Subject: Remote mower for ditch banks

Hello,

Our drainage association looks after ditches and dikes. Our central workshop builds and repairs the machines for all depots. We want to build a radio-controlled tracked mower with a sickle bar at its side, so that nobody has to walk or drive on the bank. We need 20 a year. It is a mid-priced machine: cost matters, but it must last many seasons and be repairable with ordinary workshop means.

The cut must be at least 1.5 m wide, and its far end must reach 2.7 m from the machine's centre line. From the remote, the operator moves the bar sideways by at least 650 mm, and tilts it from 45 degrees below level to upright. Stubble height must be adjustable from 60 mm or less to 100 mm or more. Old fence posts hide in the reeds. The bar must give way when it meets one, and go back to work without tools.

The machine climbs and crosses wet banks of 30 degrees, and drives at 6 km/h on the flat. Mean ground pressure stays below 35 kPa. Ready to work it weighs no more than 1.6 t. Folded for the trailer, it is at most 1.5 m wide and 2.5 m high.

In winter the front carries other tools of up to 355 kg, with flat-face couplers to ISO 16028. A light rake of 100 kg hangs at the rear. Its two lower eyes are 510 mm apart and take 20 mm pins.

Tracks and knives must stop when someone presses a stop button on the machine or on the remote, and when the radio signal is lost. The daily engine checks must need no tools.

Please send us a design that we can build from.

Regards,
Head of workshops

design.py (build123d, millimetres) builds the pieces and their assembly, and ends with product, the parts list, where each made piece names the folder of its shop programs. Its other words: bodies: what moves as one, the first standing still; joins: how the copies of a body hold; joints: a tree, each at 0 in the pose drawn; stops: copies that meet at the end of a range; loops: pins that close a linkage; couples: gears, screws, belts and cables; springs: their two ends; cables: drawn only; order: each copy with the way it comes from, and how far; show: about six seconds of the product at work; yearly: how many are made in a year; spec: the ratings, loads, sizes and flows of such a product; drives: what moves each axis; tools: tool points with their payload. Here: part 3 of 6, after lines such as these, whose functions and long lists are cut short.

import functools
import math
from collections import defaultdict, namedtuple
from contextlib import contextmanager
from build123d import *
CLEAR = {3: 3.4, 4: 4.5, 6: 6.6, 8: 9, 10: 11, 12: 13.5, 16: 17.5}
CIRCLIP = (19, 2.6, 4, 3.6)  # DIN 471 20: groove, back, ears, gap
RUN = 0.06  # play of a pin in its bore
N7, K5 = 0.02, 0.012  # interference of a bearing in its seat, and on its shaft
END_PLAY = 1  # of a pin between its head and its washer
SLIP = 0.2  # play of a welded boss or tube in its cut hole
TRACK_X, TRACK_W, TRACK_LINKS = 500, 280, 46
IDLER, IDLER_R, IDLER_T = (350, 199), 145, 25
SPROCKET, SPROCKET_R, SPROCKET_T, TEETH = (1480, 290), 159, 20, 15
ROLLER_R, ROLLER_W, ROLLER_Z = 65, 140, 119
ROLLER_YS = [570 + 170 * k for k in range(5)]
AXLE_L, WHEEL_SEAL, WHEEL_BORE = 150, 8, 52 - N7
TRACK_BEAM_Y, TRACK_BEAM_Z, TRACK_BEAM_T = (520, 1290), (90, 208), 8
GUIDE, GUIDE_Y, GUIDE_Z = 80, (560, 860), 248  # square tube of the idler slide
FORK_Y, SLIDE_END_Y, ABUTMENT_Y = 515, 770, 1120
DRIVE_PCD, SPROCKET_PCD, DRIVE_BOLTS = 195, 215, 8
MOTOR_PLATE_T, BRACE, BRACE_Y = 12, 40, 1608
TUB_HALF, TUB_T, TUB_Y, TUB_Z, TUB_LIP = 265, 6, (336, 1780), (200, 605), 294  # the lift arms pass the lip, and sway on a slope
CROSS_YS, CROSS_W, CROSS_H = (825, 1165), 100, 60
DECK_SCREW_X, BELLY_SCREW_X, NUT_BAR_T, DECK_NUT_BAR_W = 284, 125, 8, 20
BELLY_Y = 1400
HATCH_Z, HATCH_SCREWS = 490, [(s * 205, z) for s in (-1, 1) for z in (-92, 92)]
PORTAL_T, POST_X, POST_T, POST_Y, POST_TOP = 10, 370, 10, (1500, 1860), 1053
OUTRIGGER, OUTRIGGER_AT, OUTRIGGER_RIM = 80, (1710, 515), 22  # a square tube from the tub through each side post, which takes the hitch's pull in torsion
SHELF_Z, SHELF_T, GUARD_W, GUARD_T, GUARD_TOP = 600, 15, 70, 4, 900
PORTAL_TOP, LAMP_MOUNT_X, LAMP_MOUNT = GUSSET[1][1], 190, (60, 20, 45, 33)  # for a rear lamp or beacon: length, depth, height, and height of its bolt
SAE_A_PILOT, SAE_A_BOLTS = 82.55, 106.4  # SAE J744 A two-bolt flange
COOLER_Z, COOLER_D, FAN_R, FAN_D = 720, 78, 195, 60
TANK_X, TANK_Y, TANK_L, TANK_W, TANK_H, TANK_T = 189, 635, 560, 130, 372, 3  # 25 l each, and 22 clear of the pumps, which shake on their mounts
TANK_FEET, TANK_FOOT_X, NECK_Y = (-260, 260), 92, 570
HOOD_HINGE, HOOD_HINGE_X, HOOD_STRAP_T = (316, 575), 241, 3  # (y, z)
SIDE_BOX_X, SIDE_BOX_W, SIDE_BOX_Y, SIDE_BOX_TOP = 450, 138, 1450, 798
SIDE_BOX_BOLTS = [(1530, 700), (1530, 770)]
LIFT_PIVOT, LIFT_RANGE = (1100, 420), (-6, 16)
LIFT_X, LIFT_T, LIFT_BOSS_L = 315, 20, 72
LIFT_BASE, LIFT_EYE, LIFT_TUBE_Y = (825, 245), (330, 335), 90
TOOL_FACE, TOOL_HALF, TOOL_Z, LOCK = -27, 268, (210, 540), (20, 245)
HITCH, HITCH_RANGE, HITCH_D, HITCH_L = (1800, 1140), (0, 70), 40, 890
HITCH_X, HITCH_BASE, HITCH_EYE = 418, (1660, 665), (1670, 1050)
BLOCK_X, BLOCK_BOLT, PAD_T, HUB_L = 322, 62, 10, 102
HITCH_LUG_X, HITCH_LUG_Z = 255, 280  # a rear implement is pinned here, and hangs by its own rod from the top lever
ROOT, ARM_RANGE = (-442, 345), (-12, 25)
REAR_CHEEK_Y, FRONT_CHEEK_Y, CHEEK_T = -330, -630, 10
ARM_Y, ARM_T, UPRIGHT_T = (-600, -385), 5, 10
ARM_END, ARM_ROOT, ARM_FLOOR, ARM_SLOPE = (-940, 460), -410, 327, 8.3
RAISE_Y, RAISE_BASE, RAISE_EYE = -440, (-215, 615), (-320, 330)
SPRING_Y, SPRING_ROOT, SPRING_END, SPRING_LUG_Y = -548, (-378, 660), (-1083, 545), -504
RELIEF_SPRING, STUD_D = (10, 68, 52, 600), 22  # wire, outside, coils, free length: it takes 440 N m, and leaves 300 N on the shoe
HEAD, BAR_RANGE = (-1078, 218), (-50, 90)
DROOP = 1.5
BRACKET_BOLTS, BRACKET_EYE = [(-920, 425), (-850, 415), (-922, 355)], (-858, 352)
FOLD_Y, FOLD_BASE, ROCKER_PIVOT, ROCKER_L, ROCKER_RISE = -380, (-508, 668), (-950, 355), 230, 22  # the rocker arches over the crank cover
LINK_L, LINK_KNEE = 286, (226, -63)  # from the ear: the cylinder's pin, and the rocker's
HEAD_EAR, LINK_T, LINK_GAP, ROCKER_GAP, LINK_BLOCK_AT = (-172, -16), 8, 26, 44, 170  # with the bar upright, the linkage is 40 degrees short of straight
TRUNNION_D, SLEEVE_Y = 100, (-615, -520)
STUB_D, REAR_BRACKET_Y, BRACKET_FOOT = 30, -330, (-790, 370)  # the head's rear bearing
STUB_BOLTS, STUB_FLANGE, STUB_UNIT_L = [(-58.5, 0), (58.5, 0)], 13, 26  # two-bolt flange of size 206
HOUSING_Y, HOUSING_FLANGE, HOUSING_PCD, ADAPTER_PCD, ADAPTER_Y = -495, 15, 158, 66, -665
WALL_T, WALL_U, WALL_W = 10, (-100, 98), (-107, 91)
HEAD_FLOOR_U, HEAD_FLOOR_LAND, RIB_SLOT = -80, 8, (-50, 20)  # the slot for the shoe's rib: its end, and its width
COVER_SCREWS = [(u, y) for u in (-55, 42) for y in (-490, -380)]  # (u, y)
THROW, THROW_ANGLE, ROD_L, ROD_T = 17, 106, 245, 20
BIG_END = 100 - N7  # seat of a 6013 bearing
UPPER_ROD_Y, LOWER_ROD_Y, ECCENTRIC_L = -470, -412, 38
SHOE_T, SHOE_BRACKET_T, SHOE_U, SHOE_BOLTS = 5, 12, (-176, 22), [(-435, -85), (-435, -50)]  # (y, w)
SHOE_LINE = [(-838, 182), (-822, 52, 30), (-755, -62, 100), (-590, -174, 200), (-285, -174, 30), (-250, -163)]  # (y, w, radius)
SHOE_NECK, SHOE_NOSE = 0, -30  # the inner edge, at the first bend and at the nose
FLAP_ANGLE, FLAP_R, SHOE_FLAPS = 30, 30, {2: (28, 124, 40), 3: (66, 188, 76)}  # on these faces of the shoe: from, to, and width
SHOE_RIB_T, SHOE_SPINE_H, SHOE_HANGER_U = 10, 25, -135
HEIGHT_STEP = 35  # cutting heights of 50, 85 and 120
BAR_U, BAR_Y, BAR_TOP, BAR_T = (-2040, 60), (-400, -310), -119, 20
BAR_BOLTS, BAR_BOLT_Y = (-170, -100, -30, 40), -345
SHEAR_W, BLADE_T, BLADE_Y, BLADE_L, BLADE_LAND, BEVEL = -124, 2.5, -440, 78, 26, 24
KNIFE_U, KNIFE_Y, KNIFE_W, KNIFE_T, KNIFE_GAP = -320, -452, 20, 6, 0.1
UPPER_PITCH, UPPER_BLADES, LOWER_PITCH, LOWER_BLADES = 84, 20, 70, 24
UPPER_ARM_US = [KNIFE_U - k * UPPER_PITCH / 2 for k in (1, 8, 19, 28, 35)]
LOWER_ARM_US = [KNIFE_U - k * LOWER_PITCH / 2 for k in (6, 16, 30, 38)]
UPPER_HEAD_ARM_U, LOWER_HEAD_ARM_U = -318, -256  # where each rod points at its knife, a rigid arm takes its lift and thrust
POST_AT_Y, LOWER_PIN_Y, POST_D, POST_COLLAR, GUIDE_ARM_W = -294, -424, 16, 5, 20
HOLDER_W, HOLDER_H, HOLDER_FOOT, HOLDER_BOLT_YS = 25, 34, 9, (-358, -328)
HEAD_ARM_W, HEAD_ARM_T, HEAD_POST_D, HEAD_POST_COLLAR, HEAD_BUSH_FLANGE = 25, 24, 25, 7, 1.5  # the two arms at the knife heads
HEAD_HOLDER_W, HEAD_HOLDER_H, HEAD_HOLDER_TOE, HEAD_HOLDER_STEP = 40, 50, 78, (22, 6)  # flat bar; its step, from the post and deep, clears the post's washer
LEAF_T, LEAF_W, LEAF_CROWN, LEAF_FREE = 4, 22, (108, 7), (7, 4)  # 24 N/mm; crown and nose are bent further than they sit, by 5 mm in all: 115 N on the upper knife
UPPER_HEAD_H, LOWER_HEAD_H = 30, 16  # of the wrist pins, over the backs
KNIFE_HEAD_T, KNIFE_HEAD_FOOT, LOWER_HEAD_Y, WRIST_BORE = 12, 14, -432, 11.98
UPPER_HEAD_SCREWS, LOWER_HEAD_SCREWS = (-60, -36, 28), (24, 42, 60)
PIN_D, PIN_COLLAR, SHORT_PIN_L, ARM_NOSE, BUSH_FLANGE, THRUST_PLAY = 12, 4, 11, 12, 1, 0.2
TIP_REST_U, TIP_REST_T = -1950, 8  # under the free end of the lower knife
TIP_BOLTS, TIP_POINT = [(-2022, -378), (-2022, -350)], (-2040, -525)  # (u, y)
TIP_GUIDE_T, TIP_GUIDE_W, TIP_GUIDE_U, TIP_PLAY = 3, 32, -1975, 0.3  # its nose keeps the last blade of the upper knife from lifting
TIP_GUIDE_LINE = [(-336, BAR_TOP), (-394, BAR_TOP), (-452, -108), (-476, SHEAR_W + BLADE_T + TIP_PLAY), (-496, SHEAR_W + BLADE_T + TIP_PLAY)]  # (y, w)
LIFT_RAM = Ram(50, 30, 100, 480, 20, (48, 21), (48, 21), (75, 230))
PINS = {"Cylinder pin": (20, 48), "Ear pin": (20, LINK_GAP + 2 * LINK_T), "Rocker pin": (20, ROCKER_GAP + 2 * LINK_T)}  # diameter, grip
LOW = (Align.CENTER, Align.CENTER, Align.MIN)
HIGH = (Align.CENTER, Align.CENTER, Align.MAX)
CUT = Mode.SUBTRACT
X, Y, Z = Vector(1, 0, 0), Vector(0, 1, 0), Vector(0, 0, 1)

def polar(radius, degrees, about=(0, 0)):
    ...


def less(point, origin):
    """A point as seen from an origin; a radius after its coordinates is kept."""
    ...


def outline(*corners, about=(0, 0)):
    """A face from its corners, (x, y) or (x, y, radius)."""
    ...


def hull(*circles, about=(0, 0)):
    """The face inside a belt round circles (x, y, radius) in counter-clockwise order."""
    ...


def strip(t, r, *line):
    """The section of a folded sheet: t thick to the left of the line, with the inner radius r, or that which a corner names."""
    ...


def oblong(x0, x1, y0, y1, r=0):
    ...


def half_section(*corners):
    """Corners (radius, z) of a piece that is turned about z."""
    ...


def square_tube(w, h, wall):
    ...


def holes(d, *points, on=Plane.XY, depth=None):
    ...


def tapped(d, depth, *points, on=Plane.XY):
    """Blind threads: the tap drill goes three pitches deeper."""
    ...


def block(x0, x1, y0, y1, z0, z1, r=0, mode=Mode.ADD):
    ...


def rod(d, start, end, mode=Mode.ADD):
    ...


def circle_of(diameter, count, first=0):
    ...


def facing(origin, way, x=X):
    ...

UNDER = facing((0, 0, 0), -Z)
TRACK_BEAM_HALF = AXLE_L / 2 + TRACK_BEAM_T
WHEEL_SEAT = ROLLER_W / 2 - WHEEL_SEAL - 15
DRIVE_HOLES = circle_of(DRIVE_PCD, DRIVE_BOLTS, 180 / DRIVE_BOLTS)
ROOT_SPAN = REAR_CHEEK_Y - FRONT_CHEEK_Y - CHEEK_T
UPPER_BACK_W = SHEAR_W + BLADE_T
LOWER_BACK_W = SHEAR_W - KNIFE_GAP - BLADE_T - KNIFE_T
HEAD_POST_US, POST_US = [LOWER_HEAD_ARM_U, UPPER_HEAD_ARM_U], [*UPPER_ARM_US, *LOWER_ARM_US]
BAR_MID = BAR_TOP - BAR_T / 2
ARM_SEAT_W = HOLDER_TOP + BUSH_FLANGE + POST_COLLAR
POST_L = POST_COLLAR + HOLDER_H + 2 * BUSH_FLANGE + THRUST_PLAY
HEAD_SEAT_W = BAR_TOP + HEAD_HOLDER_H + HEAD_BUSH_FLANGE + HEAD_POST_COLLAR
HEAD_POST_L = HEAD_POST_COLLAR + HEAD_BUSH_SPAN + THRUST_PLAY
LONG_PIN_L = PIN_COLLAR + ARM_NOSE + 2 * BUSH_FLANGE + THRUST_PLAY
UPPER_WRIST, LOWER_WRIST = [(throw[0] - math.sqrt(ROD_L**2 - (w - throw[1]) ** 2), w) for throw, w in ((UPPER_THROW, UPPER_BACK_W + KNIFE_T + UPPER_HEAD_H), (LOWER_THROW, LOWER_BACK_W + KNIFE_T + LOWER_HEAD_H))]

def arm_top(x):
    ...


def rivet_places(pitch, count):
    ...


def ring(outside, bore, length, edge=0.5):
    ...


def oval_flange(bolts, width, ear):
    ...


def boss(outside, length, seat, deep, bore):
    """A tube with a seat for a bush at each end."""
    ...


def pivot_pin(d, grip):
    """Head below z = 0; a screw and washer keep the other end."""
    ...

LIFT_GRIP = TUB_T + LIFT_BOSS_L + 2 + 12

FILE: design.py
def make_upright():
    x, z = FOLD_BASE
    with BuildPart() as plate:  # from the pivot
        extrude(outline((ARM_ROOT, ROOT[1] - 32, 28), (ARM_ROOT, 388, 10), (x + 40, 400, 15), (x + 40, z - 20, 60), (x + 22, z + 24, 23), (x - 22, z + 24, 21), (x - 22, z - 10, 20), (x - 16, 622, 10), (-580, 598, 30), (-600, 545, 20), (-655, arm_top(-655), 15), (-935, arm_top(-935), 10), (-942, 400, 20),
                        (ROCKER_PIVOT[0] - 27, ROCKER_PIVOT[1] + 22, 26), (ROCKER_PIVOT[0] - 27, ARM_FLOOR, 26), (-520, ARM_FLOOR - 2, 40), (-475, ROOT[1] - 32, 40), about=ROOT), UPRIGHT_T)
        holes(40 + SLIP, (0, 0))
        holes(36 + SLIP, less(ROCKER_PIVOT, ROOT))
        holes(20, less(FOLD_BASE, ROOT))
    return plate.part


def make_arm_boss():
    return boss(40, ROOT_SPAN - 1, 28, 25, 26)


def make_arm_pin():
    return pivot_pin(25, ROOT_SPAN + 2 * CHEEK_T)


def make_arm_tail():
    with BuildPart() as tail:
        extrude(outline((-560, ARM_FLOOR + ARM_T), (-490, ARM_FLOOR + ARM_T), (-470, ROOT[1] - 33, 15), (RAISE_EYE[0] + 22, RAISE_EYE[1] - 22, 21), (RAISE_EYE[0] + 22, RAISE_EYE[1] + 22, 21), (ARM_ROOT + 15, ROOT[1] + 14, 20), (ARM_ROOT, arm_top(ARM_ROOT) - ARM_T - 0.1), (-560, arm_top(-560) - ARM_T - 0.1), about=ROOT), 20)
        holes(40 + SLIP, (0, 0))
        holes(20, less(RAISE_EYE, ROOT))
    return tail.part


def make_spring_lug():
    x, z = SPRING_END
    with BuildPart() as plate:
        extrude(outline((-850, arm_top(-850)), (-850, arm_top(-850) + 12, 8), (-989, 524, 30), (x + 15, z + 24, 20), (x - 28, z + 20, 20), (x - 22, z - 24, 20), (-975, 435, 10), (ARM_END[0] - 4, 435), (ARM_END[0] - 4, arm_top(ARM_END[0] - 4)), about=SPRING_END), 10)
        holes(STUD_D + SLIP, (0, 0))
    return plate.part


def make_head_bracket():
    with BuildPart() as bracket:  # from the head's axis
        extrude(outline((-828, 327, 12), (-828, 438, 12), (-937, 454, 200), (-1050, 452, 120), (-1135, 385, 80), (-1150, 290, 10), (-1105, 290, 10), (-1055, 335, 80), (-950, 338, 200), about=HEAD), 10)
        holes(CLEAR[12], *[less(p, HEAD) for p in (*BRACKET_BOLTS, BRACKET_EYE)])
    return bracket.part


def make_sleeve_plate():
    with BuildPart() as plate:
        extrude(hull((0, 0, 106), (70, 165, 20), (-30, 150, 20)), 10)
        holes(136 + SLIP, (0, 0))
    return plate.part


def make_sleeve():
    return ring(136, TRUNNION_D + 5, SLEEVE_Y[1] - SLEEVE_Y[0], 1)


def make_rear_bracket():
    x, z = less(BRACKET_FOOT, HEAD)
    with BuildPart() as bracket:  # from the head's axis
        extrude(outline((-80, -22, 20), (-20, -45, 60), (75, -30, 30), (x - 70, z - 65, 100), (x + 70, z - 40, 15), (x + 70, z + 40, 15), (x - 80, z + 40, 40), (x - 110, z - 30, 60), (-14, 48, 36), (-80, 22, 20)), 10)
        holes(STUB_D + 10, (0, 0))
        holes(10, *STUB_BOLTS)
    return bracket.part


def make_bracket_foot():
    with BuildPart() as tube:
        extrude(square_tube(120, 60, 6), REAR_BRACKET_Y - 10 - ARM_Y[1] - UPRIGHT_T)
    return tube.part


def make_stub_bearing():
    with BuildPart() as unit:  # it swivels, and its holes let it find the stub before its bolts are tightened
        extrude(oval_flange(2 * STUB_BOLTS[1][0], 80, 15.5), STUB_FLANGE)
        Cylinder(36, STUB_UNIT_L, align=LOW)
        holes(STUB_D, (0, 0))
        holes(14, *STUB_BOLTS)
    return unit.part


def make_head_stub():
    r, length = (STUB_D - RUN) / 2, REAR_BRACKET_Y + STUB_UNIT_L - FOLD_Y + WALL_T / 2
    with BuildPart() as stub:
        revolve(half_section((0, 0), (r - 1, 0), (r, 1), (r, length - 2), (r - 1, length), (0, length)), Axis.Z)
    return stub.part


def make_rocker_boss():
    return ring(36, 23, ROCKER_GAP - 1)


def make_ear_boss():
    return ring(36, 23, LINK_GAP - 1)


def make_link_block():
    with BuildPart() as piece:
        block(-20, 30, -15, 15, 0, LINK_GAP)
        holes(12, (0, LINK_GAP / 2), on=Plane.YZ)
    return piece.part


def make_rocker():
    with BuildPart() as rocker:
        with BuildSketch():
            SlotArc(Edge.make_three_point_arc((0, 0), (ROCKER_L / 2, -ROCKER_RISE), (ROCKER_L, 0)), 36)
        extrude(amount=LINK_T)
        holes(20, (0, 0), (ROCKER_L, 0))
    return rocker.part


def make_fold_link():
    (x, y), end = LINK_KNEE, LINK_L + 20
    with BuildPart() as link:  # from the head's ear
        extrude(outline((-20, -20, 19), (x - 48, -20, 30), (x - 14, y - 21, 20), (x + 20, y - 21, 19), (x + 26, -20, 20), (end, -20, 19), (end, 20, 19), (-20, 20, 19)), LINK_T)
        holes(20, (0, 0), LINK_KNEE, (LINK_L, 0))
    return link.part


# ---------------------------------------------------------------- head
HOUSING_L = HOUSING_Y - SLEEVE_Y[0] + 4.5
ADAPTER_L = SLEEVE_Y[0] - 0.5 - ADAPTER_Y


def make_crank_housing():
    r, shoulder = (TRUNNION_D - 0.1) / 2, HOUSING_Y - SLEEVE_Y[1] - 0.5
    with BuildPart() as housing:  # from its rear face, with two seats for 6206 bearings in one bore
        revolve(half_section((31.5, 0), (89, 0), (90, 1), (90, HOUSING_FLANGE), (60, HOUSING_FLANGE), (60, shoulder), (r, shoulder), (r, HOUSING_L - 1), (r - 1, HOUSING_L), (24, HOUSING_L), (23.5, HOUSING_L - 0.5), (23.5, 100), ((62 - K5) / 2, 100), ((62 - K5) / 2, 0.5)), Axis.Z)
        holes(CLEAR[10], *circle_of(HOUSING_PCD, 4, 45))
        tapped(6, 14, *circle_of(ADAPTER_PCD, 4, 45), on=Plane.XY.offset(HOUSING_L))
    return housing.part


def make_motor_adapter():
    pilot = SAE_A_PILOT / 2
    with BuildPart() as adapter:
        revolve(half_section((TRUNNION_D / 2, 0), (65, 0), (65, 10), (63, 22), (63, ADAPTER_L - 1), (62, ADAPTER_L), (pilot + 0.5, ADAPTER_L), (pilot, ADAPTER_L - 0.5), (pilot, ADAPTER_L - 15), (22, ADAPTER_L - 15), (22, 4), (TRUNNION_D / 2, 4)), Axis.Z)
        holes(CLEAR[6], *circle_of(ADAPTER_PCD, 4, 45))
        tapped(10, 20, (-SAE_A_BOLTS / 2, 0), (SAE_A_BOLTS / 2, 0), on=Plane.XY.offset(ADAPTER_L))
    return adapter.part


def make_knife_motor_case():
    with BuildPart() as motor:  # z = 0 is the face of its flange
        extrude(oval_flange(SAE_A_BOLTS, 96, 14), 13)
        Cylinder(SAE_A_PILOT / 2 - 0.03, 6, align=HIGH)
        Cylinder(39, 74, align=LOW)
        Cylinder(30, 82, align=LOW)
        block(-32, 32, 0, 48, 18, 66, 6)  # port face
        for x in (-17, 17):
            rod(22, (x, 48, 45), (x, 100, 45))
        revolve(half_section((0, -6), (10.05, -6), (10.05, 20), (16.1, 20), (16.1, 55.1), (0, 55.1)), Axis.Z, mode=CUT)
        holes(CLEAR[10], (-SAE_A_BOLTS / 2, 0), (SAE_A_BOLTS / 2, 0))
    return motor.part


def make_knife_motor_shaft():
    with BuildPart() as shaft:
        revolve(half_section((0, -35), (9.49, -35), (9.99, -34.5), (9.99, 20.1), (16, 20.1), (16, 55), (0, 55)), Axis.Z)
        block(6, 12.5, -3, 3, -32, -10)  # key
    return shaft.part


COUPLING_L, COUPLING_SCREW = 62, 33


def make_coupling():
    with BuildPart() as coupling:
        add(ring(35, 20, COUPLING_L))
        block(0, 12.8, -3, 3, 0, COUPLING_L, mode=CUT)  # DIN 6885 keyway
        holes(6, (0, 0), on=facing((0, 17.5, COUPLING_SCREW), Y), depth=9)
    return coupling.part


SHAFT_STEPS = (33, 49, 117, 149, 224.8)  # from its front end
KEY_SEATS = [(6, 25, 16, 6.5), (8, 63, 187, 8.5)]  # width, length, middle, floor from the axis


def make_crankshaft():
    (a, b, c, d, end), seat = SHAFT_STEPS, (30 + K5) / 2
    with BuildPart() as shaft:
        revolve(half_section((0, 0), (9.49, 0), (9.99, 0.5), (9.99, a), (14.5, a), (seat, a + 0.5), (seat, b), (18, b), (18, c), (seat, c), (seat, d - 0.5), (14.5, d), (12.49, d), (12.49, end - 0.5), (11.99, end), (0, end)), Axis.Z)
        tapped(10, 20, (0, 0), on=Plane.XY.offset(end))
        for width, length, middle, floor in KEY_SEATS:
            with BuildSketch(Plane.YZ.offset(floor)), Locations((0, middle)):
                SlotOverall(length, width, rotation=90)
            extrude(amount=10, mode=CUT)
    return shaft.part


def make_key(width, high, length):
    with BuildPart() as bar:
        with BuildSketch(Plane.YZ):
            SlotOverall(length, width, rotation=90)
        extrude(amount=high)
    return bar.part

def make_eccentric():
    with BuildPart() as eccentric:  # from the journal's centre, at its outer face
        revolve(half_section((0, 0), (32, 0), ((65 + K5) / 2, 0.5), ((65 + K5) / 2, 18), (36, 18), (36, ECCENTRIC_L - 0.5), (35.5, ECCENTRIC_L), (0, ECCENTRIC_L)), Axis.Z)
        holes(25, (0, -THROW))
        with Locations((0, -THROW)):
            Box(15.8, 8.05, ECCENTRIC_L, align=(Align.MIN, Align.CENTER, Align.MIN), mode=CUT)  # DIN 6885 keyway, D10
    return eccentric.part


def make_connecting_rod():
    with BuildPart() as conrod:
        with BuildSketch():
            Circle(62)
            add(hull((0, 0, 24), (ROD_L, 0, 14)))
        extrude(amount=ROD_T)
        fillet([e for e in conrod.edges().filter_by(Axis.Z) if 50 < e.center().X < 60 and abs(e.center().Y) > 10], 30)
        holes(BIG_END, (0, 0))
        holes(14, (ROD_L, 0))
    return conrod.part


def make_front_head_wall():
    (u0, u1), (w0, w1) = WALL_U, WALL_W
    with BuildPart() as wall:
        with BuildSketch():
            add(outline((u0, w0, 20), (u1, w0), (u1, w1), (u0 + 15, w1, 20), (-125, 122, 12), (-170, 118, 12), (-148, 5, 60)))
            with Locations((0, 50)):
                SlotCenterToCenter(100, 54, rotation=90, mode=CUT)  # the crank comes down this slot
        extrude(amount=WALL_T)
        holes(10, *circle_of(HOUSING_PCD, 4, 45))
        tapped(6, 12, *[(u, 0) for u, _ in COVER_SCREWS[::2]], on=facing((0, w1, WALL_T / 2), Y))
    return wall.part


def make_rear_head_wall():
    (u0, u1), (w0, w1), (u, w) = WALL_U, WALL_W, HEAD_EAR
    with BuildPart() as wall:
        extrude(outline((-140, w0), (u1, w0), (u1, w1, 22), (-70, w1, 8), (u0, 46, 10), (u - 29, w + 22, 25), (u - 29, w - 24, 25), (-140, w0 + 40, 30)), WALL_T)
        holes(36 + SLIP, HEAD_EAR)
        holes(STUB_D + SLIP, (0, 0))
        tapped(6, 12, *[(u, 0) for u, _ in COVER_SCREWS[::2]], on=facing((0, w1, WALL_T / 2), Y))
    return wall.part


HEAD_INSIDE = (HOUSING_Y + WALL_T, FOLD_Y - WALL_T / 2)


def make_side_head_wall():
    (y0, y1), (w0, w1) = HEAD_INSIDE, WALL_W
    with BuildPart() as wall:  # stepped down where the rocker passes
        extrude(outline((y0, w0), (y1, w0), (y1, 42), (y1 - 32, 42, 5), (y1 - 32, w1 - 20, 5), (y0, w1 - 20)), WALL_T)
        holes(10, *SHOE_BOLTS)
    return wall.part


def make_head_foot():
    end, nose, t, rib_y, (slot_u, slot) = WALL_U[1], HOUSING_Y - HEAD_FLOOR_LAND, WALL_W[0] - BAR_TOP, SHOE_BOLTS[0][0], RIB_SLOT
    with BuildPart() as foot:  # it runs on under the crank to the front wall, and closes the frame
        extrude(outline((-200, BAR_Y[0], 6), (HEAD_FLOOR_U, BAR_Y[0], 20), (HEAD_FLOOR_U, nose, 6), (end, nose, 6), (end, FOLD_Y + 15, 10), (BAR_U[1], BAR_Y[1], 10), (-200, BAR_Y[1], 6)), t)
        block(slot_u, end + slot, rib_y - slot / 2, rib_y + slot / 2, 0, t, 8, CUT)  # it also drains the frame
        holes(CLEAR[12], *[(u, BAR_BOLT_Y) for u in BAR_BOLTS])
    return foot.part


def make_crank_cover():
    with BuildPart() as cover:
        extrude(oblong(-66, 52, HOUSING_Y - 3, FOLD_Y + 8, 5), 2)
        holes(CLEAR[6], *COVER_SCREWS)
    return cover.part


def shoe_face(k):
    """The plane of a face of the shoe, from its front corner: y points to the heel, and z into the shoe."""
    (y0, w0, *_), (y1, w1, *_) = SHOE_LINE[k:k + 2]
    return facing((0, y0, w0), (0, w0 - w1, y1 - y0))


FLAP_U = SHOE_U[1] + 10


def make_shoe():
    (u0, u1), (nose_l, chin_l, heel_l) = SHOE_U, [math.dist(SHOE_LINE[k][:2], SHOE_LINE[k + 1][:2]) for k in (0, 1, 4)]
    with BuildPart() as shoe:
        extrude(Plane.YZ.offset(u0) * strip(SHOE_T, 0, *SHOE_LINE), u1 - u0)
        extrude(shoe_face(1) * outline((SHOE_NECK, -150), (SHOE_NECK, 9), (u1, chin_l - 26), (u1 + 1, chin_l - 26), (u1 + 1, -150)), 70, both=True, mode=CUT)
        extrude(shoe_face(0) * (oblong(u0 - 5, u1, -5, nose_l - 9) - outline((u0, 0, 48), (SHOE_NOSE, 0, 42), (SHOE_NECK, nose_l - 9), (SHOE_NECK, 200), (u0, 200))), 10, both=True, mode=CUT)
        extrude(shoe_face(4) * (oblong(u0 - 5, u1 + 5, 8, 60) - oblong(u0, u1, -60, heel_l, 26)), 10, both=True, mode=CUT)
        for k, (start, end, width) in SHOE_FLAPS.items():  # they turn up along the inner edge
            across = facing(shoe_face(k).from_local_coords((0, end, 0)), -shoe_face(k).y_dir)
            flap = across * Location((FLAP_U, 0, 0), FLAP_ANGLE) * Plane.XZ.location
            extrude(across * strip(SHOE_T, FLAP_R, (u1, 0), (FLAP_U, 0), polar(width, FLAP_ANGLE, (FLAP_U, 0))), end - start)
            extrude(flap * (oblong(11, width + 5, -5, end - start + 5) - oblong(-60, width, 0, end - start, 0.7 * (width - 12))), 6, both=True, mode=CUT)
    return shoe.part


SHOE_FLOOR = SHOE_LINE[3][1] + SHOE_T


def make_shoe_bracket():
    y, w = SHOE_BOLTS[0]
    with BuildPart() as bracket:
        extrude(oblong(y - 24, y + 24, w - 45, w + 3 * HEIGHT_STEP + 18, 15), SHOE_BRACKET_T)
        holes(CLEAR[10], *[(y, w + k * HEIGHT_STEP) for k in range(4)])
    return bracket.part


def make_shoe_rib():
    start, end, slope = SHOE_HANGER_U + SHOE_RIB_T / 2, WALL_U[1], math.radians(FLAP_ANGLE)
    corner, top = FLAP_U - SHOE_T * math.tan(slope / 2), WALL_W[0] - 2
    with BuildPart() as rib:  # from the spine, up the flap to the bracket
        extrude(outline((start, SHOE_FLOOR), (corner, SHOE_FLOOR, FLAP_R), (end, SHOE_FLOOR + (end - corner) * math.tan(slope)), (end, top), (0, top, 60), (start + 20, SHOE_FLOOR + SHOE_SPINE_H, 20), (start, SHOE_FLOOR + SHOE_SPINE_H)), SHOE_RIB_T)
    return rib.part


def make_shoe_spine():
    slope, (y, _, r), top = shoe_face(2), SHOE_LINE[3], SHOE_FLOOR + SHOE_SPINE_H
    foot, nose = [tuple(slope.from_local_coords((0, 40, SHOE_T + z)))[1:] for z in (0, 10)]
    corner = y + SHOE_T * math.tan(math.acos(slope.z_dir.Z) / 2)
    with BuildPart() as spine:
        extrude(outline(foot, (corner, SHOE_FLOOR, r), (BAR_Y[1], SHOE_FLOOR), (BAR_Y[1], top), (y + 10, top, r), (*nose, 5)), SHOE_RIB_T)
    return spine.part


def make_shoe_hanger():
    u, top = SHOE_HANGER_U, BAR_MID + 2 * HEIGHT_STEP + 16
    with BuildPart() as hanger:  # at the spine's end, bolted to the bar's rear edge
        extrude(outline((u - 18, SHOE_FLOOR), (u + 18, SHOE_FLOOR), (u + 18, top, 16), (u - 18, top, 16)), SHOE_RIB_T)
        holes(CLEAR[10], *[(u, BAR_MID + k * HEIGHT_STEP) for k in range(3)])
    return hanger.part


# ---------------------------------------------------------------- cutter bar
def make_bar_back():
    with BuildPart() as bar:
        extrude(oblong(*BAR_U, *BAR_Y), BAR_T)
        holes(CLEAR[12], *[(u, BAR_BOLT_Y) for u in BAR_BOLTS])
        holes(8, *[(u, y) for u in HEAD_POST_US + POST_US for y in HOLDER_BOLT_YS])
        holes(CLEAR[8], *TIP_BOLTS)
        tapped(10, 22, (SHOE_HANGER_U, 0), on=facing((0, BAR_Y[1], BAR_T / 2), Y))
    return bar.part


def make_tip_guide():
    (u, _), half, (heel, foot, crown, _, nose) = TIP_BOLTS[0], TIP_GUIDE_W / 2, [y for y, _ in TIP_GUIDE_LINE]
    rise, width = math.dist(*TIP_GUIDE_LINE[1:3]), TIP_GUIDE_U - u + TIP_GUIDE_W
    slope = facing((0, foot, BAR_TOP), (0, TIP_GUIDE_LINE[2][1] - BAR_TOP, foot - crown))
    line = [(u, 80), (u, -3), (TIP_GUIDE_U, 5 - rise), (TIP_GUIDE_U, -80 - rise)]
    with BuildPart() as guide:  # it reaches in from the bar's end, over the knife's back
        extrude(Plane.YZ.offset(u - half) * strip(TIP_GUIDE_T, 5, *TIP_GUIDE_LINE[::-1]), width)
        extrude(slope * outline(*[(x - half, y) for x, y in line], *[(x + half, y) for x, y in line[::-1]]), 40, both=True, mode=Mode.INTERSECT)
        fillet([edge for edge in guide.edges().filter_by(Axis.Z) if round(edge.center().Y) in (heel, nose)], 8)
        holes(CLEAR[8], *TIP_BOLTS)
    return guide.part


def make_tip_rest():
    (u, y), pad = TIP_POINT, TIP_REST_U + 20
    with BuildPart() as rest:  # its point parts the grass at the end of the cut
        extrude(outline((u, y, 4), (u + 36, LOWER_PIN_Y - 20, 15), (pad, LOWER_PIN_Y - 20, 15), (pad, BAR_Y[0] + 10, 15), (u + 40, TIP_BOLTS[1][1] + 16, 10), (u, TIP_BOLTS[1][1] + 16, 8)), TIP_REST_T)
        holes(8, *TIP_BOLTS)
        holes(16, (TIP_REST_U, LOWER_PIN_Y))
    return rest.part


def make_tip_pad():
    high = LOWER_BACK_W - (BAR_TOP - BAR_T) - 0.05
    with BuildPart() as pad:
        revolve(half_section((0, -TIP_REST_T), (7.5, -TIP_REST_T), (8.04, 1 - TIP_REST_T), (8.04, 0), (15, 0), (15, high - 1), (14, high), (0, high)), Axis.Z)
    return pad.part


def sunk_from_below(d, rim, *points):
    with Locations(UNDER), Locations(*[(u, -y) for u, y in points]):
        CounterSinkHole(d / 2, rim / 2, counter_sink_angle=90)


def make_upper_knife_back():
    half, root, tip = KNIFE_W / 2, UPPER_WRIST[0] + UPPER_HEAD_SCREWS[-1] + 12, KNIFE_U - UPPER_PITCH * UPPER_BLADES
    with BuildPart() as back:  # wider at its head
        extrude(outline((tip, -half, 3), (KNIFE_U - 110, -half, 60), (KNIFE_U - 10, -half - 16, 60), (root, -half - 16, 5), (root, half, 3), (tip, half, 3)), KNIFE_T)
        holes(5.2, *[(u, 0) for u in rivet_places(UPPER_PITCH, UPPER_BLADES)])
        holes(6, *[(u, 0) for u in (UPPER_HEAD_ARM_U, *UPPER_ARM_US)], *[(UPPER_WRIST[0] + u, 0) for u in UPPER_HEAD_SCREWS])
    return back.part


def make_lower_knife_back():
    pin, half = LOWER_PIN_Y - KNIFE_Y, KNIFE_W / 2
    tabs = [p for u, flat in [*[(u, 13) for u in LOWER_ARM_US], (TIP_REST_U, 28)] for p in ((u + flat + 15, half, 6), (u + flat, pin + 13, 10), (u - flat, pin + 13, 10), (u - flat - 15, half, 6))]
    root, tip = LOWER_WRIST[0] + LOWER_HEAD_SCREWS[-1] + 12, KNIFE_U - LOWER_PITCH * LOWER_BLADES
    with BuildPart() as back:  # wider at its head
        extrude(outline((tip, -half, 3), (root, -half, 3), (root, pin + 13, 5), (KNIFE_U - 10, pin + 13, 60), (KNIFE_U - 130, half, 60), *tabs, (tip, half, 3)), KNIFE_T)
        holes(5.2, *[(u, 0) for u in rivet_places(LOWER_PITCH, LOWER_BLADES)])
        holes(6, *[(u, pin) for u in (LOWER_HEAD_ARM_U, *LOWER_ARM_US)], *[(LOWER_WRIST[0] + u, LOWER_HEAD_Y - KNIFE_Y) for u in LOWER_HEAD_SCREWS])
    return back.part


def blade_edges(pitch):
    """The two cutting edges, with the metal on their left; the tip points to -y."""
    half, heel, tip = pitch / 2 - 0.2, BLADE_Y - KNIFE_Y - BLADE_LAND, BLADE_Y - KNIFE_Y - BLADE_L
    return [((-half, heel), (-8, tip)), ((8, tip), (half, heel))]


def blade_blank(pitch):
    left, right = blade_edges(pitch)
    with BuildPart() as blank:
        extrude(outline(*left, *right, (right[1][0], BLADE_Y - KNIFE_Y), (left[0][0], BLADE_Y - KNIFE_Y)), BLADE_T)
    return blank.part


def blade(pitch):
    """The side on which the knives shear lies on z = 0."""
    with BuildPart() as section:
        add(blade_blank(pitch))
        for a, b in blade_edges(pitch):
            way = (Vector(*b) - Vector(*a)).normalized()
            normal = Z * math.cos(math.radians(BEVEL)) - Z.cross(way) * math.sin(math.radians(BEVEL))
            split(bisect_by=Plane((*a, 0), z_dir=normal), keep=Keep.BOTTOM)
        sunk_from_below(5.2, 8.4, (-pitch / 4, 0), (pitch / 4, 0))
    return section.part


def make_upper_blade():
    return blade(UPPER_PITCH)


def make_lower_blade():
    return blade(LOWER_PITCH)


def make_knife_rivet():
    grip = BLADE_T + KNIFE_T
    with BuildPart() as rivet:  # as set
        revolve(half_section((0, 0.1), (4.1, 0.1), (2.5, 1.7), (2.5, grip), (4.2, grip), (3.2, grip + 1.8), (0, grip + 2.4)), Axis.Z)
    return rivet.part


def knife_head(high, screws_at):
    foot, start, end = KNIFE_HEAD_FOOT - high, min(screws_at[0] - 9, -15), screws_at[-1] + 9
    tail = [(-22, foot, 6), (start, foot, 3)] if start < -15 else []
    with BuildPart() as head:  # from the wrist pin; it stays on its rod when the knife is unscrewed for sharpening
        extrude(outline((start, -high), (end, -high), (end, foot, 3), (16, foot, 3), (13, 13, 11), (-13, 13, 11), *tail), KNIFE_HEAD_T)
        holes(WRIST_BORE, (0, 0))
        holes(CLEAR[6], *[(u, 0) for u in screws_at], on=facing((0, -high, KNIFE_HEAD_T / 2), -Y))
    return head.part


def make_upper_knife_head():
    return knife_head(UPPER_HEAD_H, UPPER_HEAD_SCREWS)


def make_lower_knife_head():
    return knife_head(LOWER_HEAD_H, LOWER_HEAD_SCREWS)


def knife_pin(length, stock=0):
    """A hardened sleeve that is screwed onto a knife's back; stock: what is left on it for grinding."""
    r = (PIN_D - RUN) / 2
    with BuildPart() as pin:
        revolve(half_section((3.3, 0), (9.5, 0), (10, 0.5), (10, PIN_COLLAR), (r + stock, PIN_COLLAR), (r + stock, length - 0.5 - stock), (r - 0.5, length), (3.3, length)), Axis.Z)
    return pin.part


def make_long_knife_pin():
    return knife_pin(LONG_PIN_L)


def make_short_knife_pin():  # the leaves are levered off these when the knife is changed
    return knife_pin(SHORT_PIN_L)


def nose_of(back_w, seat_w=ARM_SEAT_W):
    """The underside of an arm's nose, over its seat on the post."""
    return back_w + KNIFE_T + PIN_COLLAR + BUSH_FLANGE - seat_w


def guide_arm(length, nose):
    """From its seat on the post; it arches over the bar to the knife's pin, which lies at +x."""
    crown, t = length - 52, ARM_NOSE
    with BuildPart() as arm:
        extrude(Plane.XZ * outline((-13, 0, 1), (16, 0, 40), (crown, 3, 30), (length - 15, nose, 4), (length + 12, nose, 2), (length + 12, nose + t, 2), (length - 11.5, nose + t, 3), (crown + 5, t + 2, 42), (16, t, 40), (-13, t, 7)), GUIDE_ARM_W / 2, both=True)
        holes(8, (0, 0))
        holes(PIN_D + 2 * BUSH_FLANGE, (length, 0))
    return arm.part


def head_arm(length, nose):
    """From its seat on the post; it reaches over its holder and down to the knife's pin, which lies at +x."""
    knee, t = HEAD_HOLDER_TOE + 6, ARM_NOSE
    with BuildPart() as arm:
        extrude(Plane.XZ * outline((-18, 0, 1), (knee, 0, 15), (length - 15, nose, 4), (length + 12, nose, 2), (length + 12, nose + t, 2), (length - 12.5, nose + t, 3), (knee + 20, t + 4, 30), (20, HEAD_ARM_T, 40), (-18, HEAD_ARM_T, 7)), HEAD_ARM_W / 2, both=True)
        holes(12, (0, 0))
        holes(PIN_D + 2 * BUSH_FLANGE, (length, 0))
    return arm.part


def make_upper_guide_arm():  # at the upper knife's head
    return head_arm(POST_AT_Y - KNIFE_Y, nose_of(UPPER_BACK_W, HEAD_SEAT_W))


def make_lower_head_arm():  # at the lower knife's head
    return head_arm(POST_AT_Y - LOWER_PIN_Y, nose_of(LOWER_BACK_W, HEAD_SEAT_W))


def make_lower_guide_arm():  # the lower knife hangs from it
    return guide_arm(POST_AT_Y - LOWER_PIN_Y, nose_of(LOWER_BACK_W))


def make_guide_holder():
    edge, toe = POST_AT_Y - BAR_Y[1], POST_AT_Y - HOLDER_BOLT_YS[0] + 12
    with BuildPart() as holder:  # from the underside of its boss, which lies against the bar's rear edge
        extrude(Plane.XZ * outline((-15, 0, 3), (edge, 0, 1), (edge, BAR_T), (toe, BAR_T), (toe, BAR_T + HOLDER_FOOT, 4), (edge + 5, BAR_T + HOLDER_FOOT, 4), (edge - 1, HOLDER_H, 3), (-15, HOLDER_H, 3)), HOLDER_W / 2, both=True)
        holes(POST_D + 2 * BUSH_FLANGE, (0, 0))
        holes(CLEAR[8], *[(POST_AT_Y - y, 0) for y in HOLDER_BOLT_YS])
    return holder.part


def make_head_guide_holder():
    half, (step_l, step_h) = HEAD_HOLDER_W / 2, HEAD_HOLDER_STEP
    with BuildPart() as holder:  # from the post's axis, at the bar's top face
        block(-half, HEAD_HOLDER_TOE, -half, half, 0, HEAD_HOLDER_H)
        block(-half, step_l, -half, half, 0, step_h, mode=CUT)
        holes(HEAD_POST_D + 2 * HEAD_BUSH_FLANGE, (0, 0))
        holes(CLEAR[8], *[(POST_AT_Y - y, 0) for y in HOLDER_BOLT_YS])
    return holder.part


def make_guide_leaf():
    length, nose, half = POST_AT_Y - KNIFE_Y, nose_of(UPPER_BACK_W), LEAF_W / 2
    with BuildPart() as leaf:  # it presses the upper knife on the lower one, and follows their wear
        extrude(Plane.XZ * strip(LEAF_T, 4 * LEAF_T, (-14, 0), (24, 0), (*LEAF_CROWN, 30), (length - 18, nose), (length + 12, nose)), half, both=True)
        extrude(oblong(-14, length + 12, -half, half, 9), 30, both=True, mode=Mode.INTERSECT)
        holes(CLEAR[8], (0, 0))
        holes(PIN_D + 2 * BUSH_FLANGE, (length, 0))
    return leaf.part


def guide_post(d, bore, collar, length):
    r, rim = (d - RUN) / 2, d / 2 + 5
    with BuildPart() as post:  # from its collar, on which the arm is bolted; it swings with the arm
        revolve(half_section((bore / 2, 0), (rim - 0.5, 0), (rim, 0.5), (rim, collar), (r, collar), (r, length - 0.5), (r - 0.5, length), (bore / 2, length)), Axis.Z)
    return post.part


def make_guide_post():
    return guide_post(POST_D, 8.5, POST_COLLAR, POST_L)


def make_head_guide_post():
    return guide_post(HEAD_POST_D, 12.5, HEAD_POST_COLLAR, HEAD_POST_L)


# ---------------------------------------------------------------- standard parts
HEXAGON = {4: (7, 2.8), 6: (10, 4), 8: (13, 5.3), 10: (16, 6.4), 12: (18, 7.5), 16: (24, 10)}  # across flats, head
WELD_NUT = {6: (11, 5), 8: (14, 6.5), 16: (24, 13)}  # DIN 929: across flats, height
FLANGE_NUT = {6: (13, 7, 18.5, 1.5), 8: (16, 10, 22.5, 2)}  # ISO 21670: across flats, height, and the flange's diameter and thickness
NUT_H = {4: (3.2, 5), 6: (4.9, 7), 8: (6.8, 9.2), 10: (8.4, 11.4), 12: (10.8, 14.4), 16: (14.8, 19.6)}  # plain, with nylon insert


def shank(d, length):
    revolve(half_section((0, 0), (d / 2, 0), (d / 2, 0.6 - length), (d / 2 - 0.6, -length), (0, -length)), Axis.Z)


def hexagon(flats, high):
    add(Solid.extrude(outline(*circle_of(flats / math.cos(math.pi / 6), 6)), Z * high))


@functools.cache
def make_bolt(d, length):  # ISO 4017
    with BuildPart() as bolt:
        hexagon(*HEXAGON[d])
        shank(d, length)
    return bolt.part


@functools.cache
def make_socket_screw(d, length, head, high, round_head):  # ISO 4762 and ISO 7380
    with BuildPart() as screw:
        revolve(half_section((0, 0), (head / 2, 0), (head / 2, high, high * (0.85 if round_head else 0.1)), (0, high)), Axis.Z)
        shank(d, length)
        add(Solid.extrude(Pos(0, 0, high) * outline(*circle_of(0.72 * d, 6)), Z * (-0.6 * high)), mode=CUT)
    return screw.part


def make_button_screw(d, length):
    return make_socket_screw(d, length, 1.75 * d, 0.55 * d, True)


def make_set_screw():  # ISO 4026 M6 x 6
    with BuildPart() as screw:
        shank(6, 6)
        add(Solid.extrude(outline(*circle_of(3.46, 6)), Z * -2), mode=CUT)
    return screw.part


def make_wing_screw():  # DIN 316 M6 x 16
    with BuildPart() as screw:
        revolve(half_section((0, 0), (6.5, 0), (5, 8), (0, 8)), Axis.Z)
        extrude(Plane.XZ * outline((-5, 1), (5, 1), (17, 8, 4), (14, 17, 4), (0, 7), (-14, 17, 4), (-17, 8, 4)), 1.2, both=True)
        shank(6, 16)
    return screw.part


@functools.cache
def make_nut(d, locking=True):  # ISO 10511 and ISO 4032
    with BuildPart() as nut:
        hexagon(HEXAGON[d][0], NUT_H[d][0])
        if locking:
            Cylinder(0.47 * HEXAGON[d][0], NUT_H[d][1], align=LOW)
        Hole(d / 2)
    return nut.part


def make_flat_nut(d, flats, high):  # DIN 929 and ISO 4035
    with BuildPart() as nut:
        hexagon(flats, high)
        Hole(d / 2)
    return nut.part


def make_flange_nut(d):
    flats, high, flange, thick = FLANGE_NUT[d]
    with BuildPart() as nut:
        hexagon(flats, high)
        Cylinder(flange / 2, thick, align=LOW)
        Hole(d / 2)
    return nut.part


@functools.cache
def make_washer(bore, outside, t):
    return ring(outside, bore, t, 0)


@functools.cache
def make_bush(bore, outside, length, flange=0):
    with BuildPart() as bush:
        Cylinder(outside / 2, length, align=LOW)
        if flange:
            Cylinder(flange / 2, (outside - bore) / 2, align=LOW)
        Hole(bore / 2)
    return bush.part


def make_inner_ring(bore, outside, width):
    race = (0.68 * bore + 0.32 * outside) / 2
    with BuildPart() as inner:
        revolve(half_section((bore / 2, 0), (race, 0), (race, width / 3), (race - 1.5, width / 3), (race - 1.5, width * 2 / 3), (race, width * 2 / 3), (race, width), (bore / 2, width)), Axis.Z)
    return inner.part


def make_outer_ring(bore, outside, width):
    race, seal, a, b = (0.68 * bore + 0.32 * outside) / 2 + 0.03, (0.2 * bore + 0.8 * outside) / 2, width / 3 + 0.03, width * 2 / 3 - 0.03
    with BuildPart() as outer:  # with its balls and seals
        revolve(half_section((outside / 2, 0), (outside / 2, width), (seal, width), (seal, width - 0.3), (race, width - 0.3), (race, b), (race - 1.5, b), (race - 1.5, a), (race, a), (race, 0.3), (seal, 0.3), (seal, 0)), Axis.Z)
    return outer.part


def make_circlip():  # as it sits in its groove
    groove, back, ear, gap = CIRCLIP
    inner, across = groove / 2, gap / 2 + 2
    with BuildPart() as clip:
        with BuildSketch() as flat:
            with Locations((0, 0.2 * back)):
                Circle(inner + 0.8 * back)
            with Locations((-across, -0.6 * inner), (across, -0.6 * inner)):
                Rectangle(4, inner + ear, align=(Align.CENTER, Align.MAX))
            Circle(inner + ear, mode=Mode.INTERSECT)
            Circle(inner, mode=CUT)
            Rectangle(gap, inner + 2 * ear, align=(Align.CENTER, Align.MAX), mode=CUT)
            fillet(flat.vertices(), 0.15 * back)
            with Locations(*[(s * across, -math.sqrt((inner + ear - 2) ** 2 - across**2)) for s in (-1, 1)]):
                Circle(1, mode=CUT)
        extrude(amount=1.2)
    return clip.part


def make_wrist_pin():  # ISO 8734 12 x 35
    with BuildPart() as dowel:
        Cylinder(6.01, 35, align=LOW)
        chamfer(dowel.edges().filter_by(GeomType.CIRCLE), 0.8)
    return dowel.part


@functools.cache
def make_eye_bolt(length):  # DIN 580 M12
    with BuildPart() as eye:
        revolve(half_section((0, 0), (15, 0), (15, 4.5), (4, 10), (0, 10)), Axis.Z)
        shank(12, length)
        with Locations(Location((0, 0, 27), (90, 0, 0))):
            Torus(21, 6)
    return eye.part


# ---------------------------------------------------------------- assembly: places, bodies, joins and order
PLACES, BODIES, JOINS, JOINTS, LOOPS, STOPS, COUPLES = defaultdict(list), defaultdict(list), [], [], [], [], []
ORDER = []
BENCH = [("carrier", ORDER)]  # the body that is being built, and the list that takes its steps
SIDES = {-1: "left", 1: "right"}
HEAD_AT = Pos(HEAD[0], 0, HEAD[1]) * Rot(0, -DROOP, 0)


def front(x, y, z, turn=0):
    """A plate drawn in (x, z), from y toward the viewer."""
    return Pos(x, y, z) * Plane.XZ.location * Rot(0, 0, turn)


def front_at(point, y, turn=0):
    return front(point[0], y, point[1], turn)


def side(x, y, z):
    """A plate drawn in (y, z), from x to the right."""
    return Pos(x, y, z) * Plane.YZ.location


def beside(s, x, t, y, z):
    """A plate t thick, from x outward on the side s."""
    return side(x if s > 0 else -x - t, y, z)


def along(point, way):
    return facing(point, way, Z.cross(way) if abs(way.Z) < 0.9 else X).location


def over(place, z=0):
    """The place z further on, turned over."""
    return place * Pos(0, 0, z) * Rot(0, 180, 0)


def normal(place):
    return Plane(place).z_dir


def numbers(vector):
    return list(Vector(vector))


def way_in(way):
    if isinstance(way, str):
        return {"in_place": way}
    if isinstance(way, tuple):
        at, axis, angle, moves = way
        return {"turn": {"at": numbers(at), "axis": numbers(axis), "angle": angle}, **way_in(moves)}
    if isinstance(way, list):
        return {"path": [numbers(move) for move in way]}
    return {"from": numbers(way.normalized()), "travel": round(way.length, 1)} if way else {}


def copy_of(name, place, body=None, **joins):
    PLACES[name].append(place)
    copy = f"{name}-{len(PLACES[name])}"
    BODIES[body or BENCH[-1][0]].append(copy)
    JOINS.extend([copy, other, kind] for kind, others in joins.items() for other in ([others] if isinstance(others, str) else others))
    return copy


def step(copies, way):
    BENCH[-1][1].append({"put": list(copies), **way_in(way)})
    return copies


def put(name, place, way=None, body=None, **joins):
    """One copy in one step; way is the move that takes it out again."""
    return step([copy_of(name, place, body, **joins)], way)[0]


def put_all(name, places, way, body=None, **joins):
    return step([copy_of(name, place, body, **joins) for place in places], way)


@contextmanager
def aside(name, way, body=None):
    """What is put within is built on the bench, and then goes in as one."""
    BENCH.append((body or BENCH[-1][0], []))
    yield
    steps = BENCH.pop()[1]
    BENCH[-1][1].append({"group": name, "steps": steps})
    step([f"@{name}"], way)


def screws(kind, d, length, face, *points, body=None):
    return put_all(f"{kind} M{d}x{length}", [face * Pos(*p) for p in points or [(0, 0)]], normal(face) * (length + 2), body)


def nuts(kind, d, face, *points, travel=20):
    return put_all(f"{kind} M{d}", [face * Pos(*p) for p in points or [(0, 0)]], normal(face) * travel)


def weld_nuts(d, host, way, *points):
    put_all(f"Weld nut M{d}", [along(p, way) for p in points], way * 15, weld=host)


def bushes(name, place, span, length, host):
    put(name, place, normal(place) * -length, press=host)
    put(name, over(place, span), normal(place) * length, press=host)


def bearing(name, place, way, inner, outer):
    """inner and outer: the body of each ring, and the copy that it is pressed to."""
    step([copy_of(f"{name} {ring_name} ring", place, body, press=seat) for ring_name, (body, seat) in (("inner", inner), ("outer", outer))], way)


def keep(place, body=None):
    """The washer and screw on the end of a pin or shaft."""
    put("Large washer M10", place, normal(place) * 5, body)
    screws("Bolt", 10, 20, place * Pos(0, 0, 2.5), body=body)


def pivot(name, grip, head, way, body=None):
    place = along(head, way)
    put(name, place, way * -(grip + 3), body)
    keep(place * Pos(0, 0, grip + END_PLAY), body)


def clevis(name, middle, way, body=None):
    grip = PINS[name][1]
    place = along(Vector(middle) - way * grip / 2, way)
    put(name, place, way * -(grip + 7), body)
    put("Circlip", place * Pos(0, 0, grip + 0.35), way * 10, body)


def joint(name, kind, on, moves, at, axis, span=None, **more):
    JOINTS.append({"name": name, "type": kind, "on": on, "moves": moves, "at": numbers(at), "axis": numbers(axis), **({"range": list(span)} if span else {}), **more})


def loop(a, b, at, axis, **more):
    LOOPS.append({"between": [a, b], "at": numbers(at), "axis": numbers(axis), **more})


def cylinder(name, title, ram, on, base, moves, tip, axis, way):
    """A cylinder between two pins; it gives its barrel's place."""
    reach = Vector(tip) - Vector(base)
    place, out = facing(base, reach.cross(axis), reach).location, reach.length - ram.closed
    barrel, piston = step([copy_of(f"{title} barrel", place, f"{name} barrel"), copy_of(f"{title} rod", place * Pos(out, 0, 0), f"{name} rod")], way)
    joint(f"{name} barrel", "hinge", on, f"{name} barrel", base, axis)
    joint(f"{name} rod", "slide", f"{name} barrel", f"{name} rod", base, reach.normalized())
    loop(f"{name} rod", moves, tip, axis)
    return place


def xz(point, y):
    return Vector(point[0], y, point[1])


def fit_chassis():
    tub = put("Tub", Pos(0, TUB_Y[0], TUB_Z[0]))
    put_all("Deck nut bar", [Location((s * DECK_SCREW_X, 0, TUB_Z[1] - TUB_T - NUT_BAR_T), 90) for s in SIDES], -Z * 20, weld=tub)
    put_all("Belly nut bar", [Location((s * BELLY_SCREW_X, BELLY_Y, TUB_Z[0] + TUB_T), 90) for s in SIDES], Z * 420, weld=tub)
    put_all("Tank nut bar", [Pos(0, TANK_Y + y, TUB_Z[0] - NUT_BAR_T) for y in TANK_FEET], -Z * 20, weld=tub)
    wall = put("Front wall", front(0, TUB_Y[0], HATCH_Z), -Y * 20, weld=tub)
    put_all("Hood lug", [beside(s, HOOD_HINGE_X + HOOD_STRAP_T + 0.3, 6, *HOOD_HINGE) * Rot(0, 0, 90) for s in SIDES], -Y * 20, weld=wall)
    outriggers = {s: put("Outrigger", along((s * TUB_HALF, *OUTRIGGER_AT), X * s), X * s * 20, weld=tub) for s in SIDES}
    portal = put("Portal", front(0, TUB_Y[1] + PORTAL_T, COOLER_Z), Y * 20, weld=tub)
    put_all("Lamp mount", [Pos(s * LAMP_MOUNT_X, TUB_Y[1] + LAMP_MOUNT[1] / 2, PORTAL_TOP) for s in SIDES], Z * 20, weld=portal)
    tubes = put_all("Cross tube", [side(0, y, TUB_Z[0] - CROSS_H / 2) for y in CROSS_YS], -Z * 20, weld=tub)
    inner = TRACK_X - TRACK_BEAM_HALF
    for s in SIDES:
        put("Lift lug", beside(s, LIFT_X - LIFT_T / 2, LIFT_T, *LIFT_BASE), X * s * 120, weld=tubes[0])
        put("Lift lug", beside(s, HITCH_LUG_X - LIFT_T / 2, LIFT_T, TUB_Y[1] + PORTAL_T + LIFT_BASE[1] - TUB_Z[0], HITCH_LUG_Z) * Rot(0, 0, -90), Y * 20, weld=portal)
        put("Pivot lug", beside(s, TUB_HALF + LIFT_BOSS_L + 2, 12, *LIFT_PIVOT), X * s * 90, weld=tubes[1])
        beam = put("Track beam", Pos(s * TRACK_X, TRACK_BEAM_Y[0], ROLLER_Z), X * s * 20, weld=tubes)
        plate = put("Motor plate", beside(s, inner - MOTOR_PLATE_T, MOTOR_PLATE_T, *SPROCKET), Y * 620, weld=beam)
        put("Drive brace", along((s * TUB_HALF, BRACE_Y, SPROCKET[1]), X * s), -Z * 130, weld=[tub, plate])
        put("Guide tube", along((s * TRACK_X, GUIDE_Y[0], GUIDE_Z), Y), X * s * 130, weld=beam)
        put("Abutment", front(s * TRACK_X, ABUTMENT_Y + 20, GUIDE_Z), X * s * 150, weld=beam)
        post = put("Side post", beside(s, POST_X, POST_T, *HITCH), X * s * 20, weld=[portal, outriggers[s]])
        put("Block pad", Location((s * BLOCK_X, HITCH[0], POST_TOP), 90 - 90 * s), Z * 20, weld=[portal, post])
        left_edge = s * (POST_X + POST_T + GUARD_W / 2) - GUARD_W / 2
        shelf = put("Shelf", Pos(left_edge, POST_Y[0], SHELF_Z - SHELF_T), X * s * 20, weld=post)
        with aside(f"{SIDES[s]} guard", X * s * 80):
            guard = put("Cylinder guard", Pos(left_edge, POST_Y[0], SHELF_Z), weld=[shelf, post])
            if s > 0:
                weld_nuts(8, guard, -X, *[(SIDE_BOX_X - GUARD_T, *p) for p in SIDE_BOX_BOLTS])
        for x in (-24, 14):
            put("Hitch lug", beside(s, HITCH_X + x, 10, *HITCH_BASE), X * s * 60, weld=shelf)


def fit_axle(place, body, wheel):
    """The axle, bearings, spacers and seals of a roller or idler."""
    seat, out = WHEEL_SEAT, normal(place)
    put("Axle", place, out * AXLE_L, "carrier")
    for end in (place, over(place)):
        bearing("Wheel bearing", end * Pos(0, 0, seat), normal(end) * 30, ("carrier", []), (body, wheel))
        put("Axle spacer", end * Pos(0, 0, seat + 15), normal(end) * 15, "carrier")
        put("Wheel seal", end * Pos(0, 0, seat + 15.5), normal(end) * 15, body, press=wheel)
    joint(body, "hinge", "carrier", body, place.position, X)

def fit_running_gear(s):
    x, name, wheels = s * TRACK_X, SIDES[s], {}
    for k, y in enumerate(ROLLER_YS, 1):
        body = f"{name} roller {k}"
        with aside(body, -Z * 120, body):
            wheels[body] = put("Roller", side(x, y, ROLLER_Z))
            fit_axle(side(x, y, ROLLER_Z), body, wheels[body])
    for way in (X, -X):
        put_all("Bolt M12x30", [along(Vector(x, y, ROLLER_Z) + way * TRACK_BEAM_HALF, way) for y in ROLLER_YS], way * 32)
    with aside(f"{name} idler slide", -Y * (ABUTMENT_Y - TRACK_BEAM_Y[0] + 10)):
        fork = put("Fork web", front(x, FORK_Y, GUIDE_Z))
        for offset, way in ((AXLE_L / 2, X), (-AXLE_L / 2 - 10, -X)):
            put("Fork cheek", side(x + offset, *IDLER), way * 20, weld=fork)
        tube = put("Slide tube", along((x, FORK_Y, GUIDE_Z), Y), Y * 20, weld=fork)
        put("Slide end", front(x, SLIDE_END_Y, GUIDE_Z), Y * 20, weld=tube)
        put("Tensioner", along((x, SLIDE_END_Y, GUIDE_Z), Y), Y * 20)
        body = f"{name} idler"
        with aside(body, -Y * 200, body):
            hub = put("Idler hub", side(x, *IDLER))
            wheels[body] = put("Idler wheel", side(x - IDLER_T / 2, *IDLER), X * 90, weld=hub)
            fit_axle(side(x, *IDLER), body, hub)
        for way in (X, -X):
            screws("Bolt", 12, 30, along(Vector(x, *IDLER) + way * (AXLE_L / 2 + 10), way))
    screws("Bolt", 16, 45, along((x, ABUTMENT_Y + 20, GUIDE_Z), Y))
    flange, body = along((x - s * TRACK_BEAM_HALF, *SPROCKET), X * s), f"{name} sprocket"
    step([copy_of("Final drive case", flange), copy_of("Final drive hub", flange, body)], X * s * 180)
    for up in SIDES:
        put_all("Bolt M12x30", [over(flange, -MOTOR_PLATE_T) * Pos(up * a, up * b) for a, b in DRIVE_HOLES[:DRIVE_BOLTS // 2]], [X * s * -80, Z * up * 300])
    put("Final drive ports", flange, Z * 100)
    sprocket = put("Sprocket", side(x - SPROCKET_T / 2, *SPROCKET), X * s * 130, body)
    screws("Bolt", 12, 40, along((x + s * SPROCKET_T / 2, *SPROCKET), X * s), *circle_of(SPROCKET_PCD, DRIVE_BOLTS), body=body)
    joint(f"{name} track", "hinge", "carrier", body, (x, *SPROCKET), X)
    COUPLES.extend({"follows": wheel, "drive": f"{name} track", "between": [copy, sprocket], "belt": f"Track-{(3 + s) // 2}"} for wheel, copy in wheels.items())


def fit_lift():
    with aside("lift frame", -Y * 850, "lift"):
        plate = put("Tool plate", Pos(0, TOOL_FACE, TOOL_Z[0]))
        tube = put("Lift tube", side(0, LIFT_TUBE_Y, LIFT_PIVOT[1]), X * 600, weld=plate)
        bosses = []
        for s in SIDES:
            arm = put("Lift arm", beside(s, LIFT_X - LIFT_T / 2, LIFT_T, *LIFT_PIVOT), X * s * 20, weld=tube)
            place = along((s * (TUB_HALF + 1), *LIFT_PIVOT), X * s)
            bosses.append((place, put("Lift boss", place, X * s * 70, weld=arm)))
        for place, host in bosses:
            bushes("Bush 25x28x25", place, LIFT_BOSS_L, 25, host)
    joint("front lift", "hinge", "carrier", "lift", (0, *LIFT_PIVOT), -X, LIFT_RANGE)
    for s, name in SIDES.items():
        pivot("Lift pin", LIFT_GRIP, (s * (TUB_HALF - TUB_T + LIFT_GRIP), *LIFT_PIVOT), -X * s)
        base, tip = (s * LIFT_X, *LIFT_BASE), (s * LIFT_X, *LIFT_EYE)
        cylinder(f"{name} lift", "Lift cylinder", LIFT_RAM, "carrier", base, "lift", tip, X, (base, X, 11, [-Y * 100, -Z * 300]))
        clevis("Cylinder pin", base, -X * s)
        clevis("Cylinder pin", tip, -X * s, "lift")
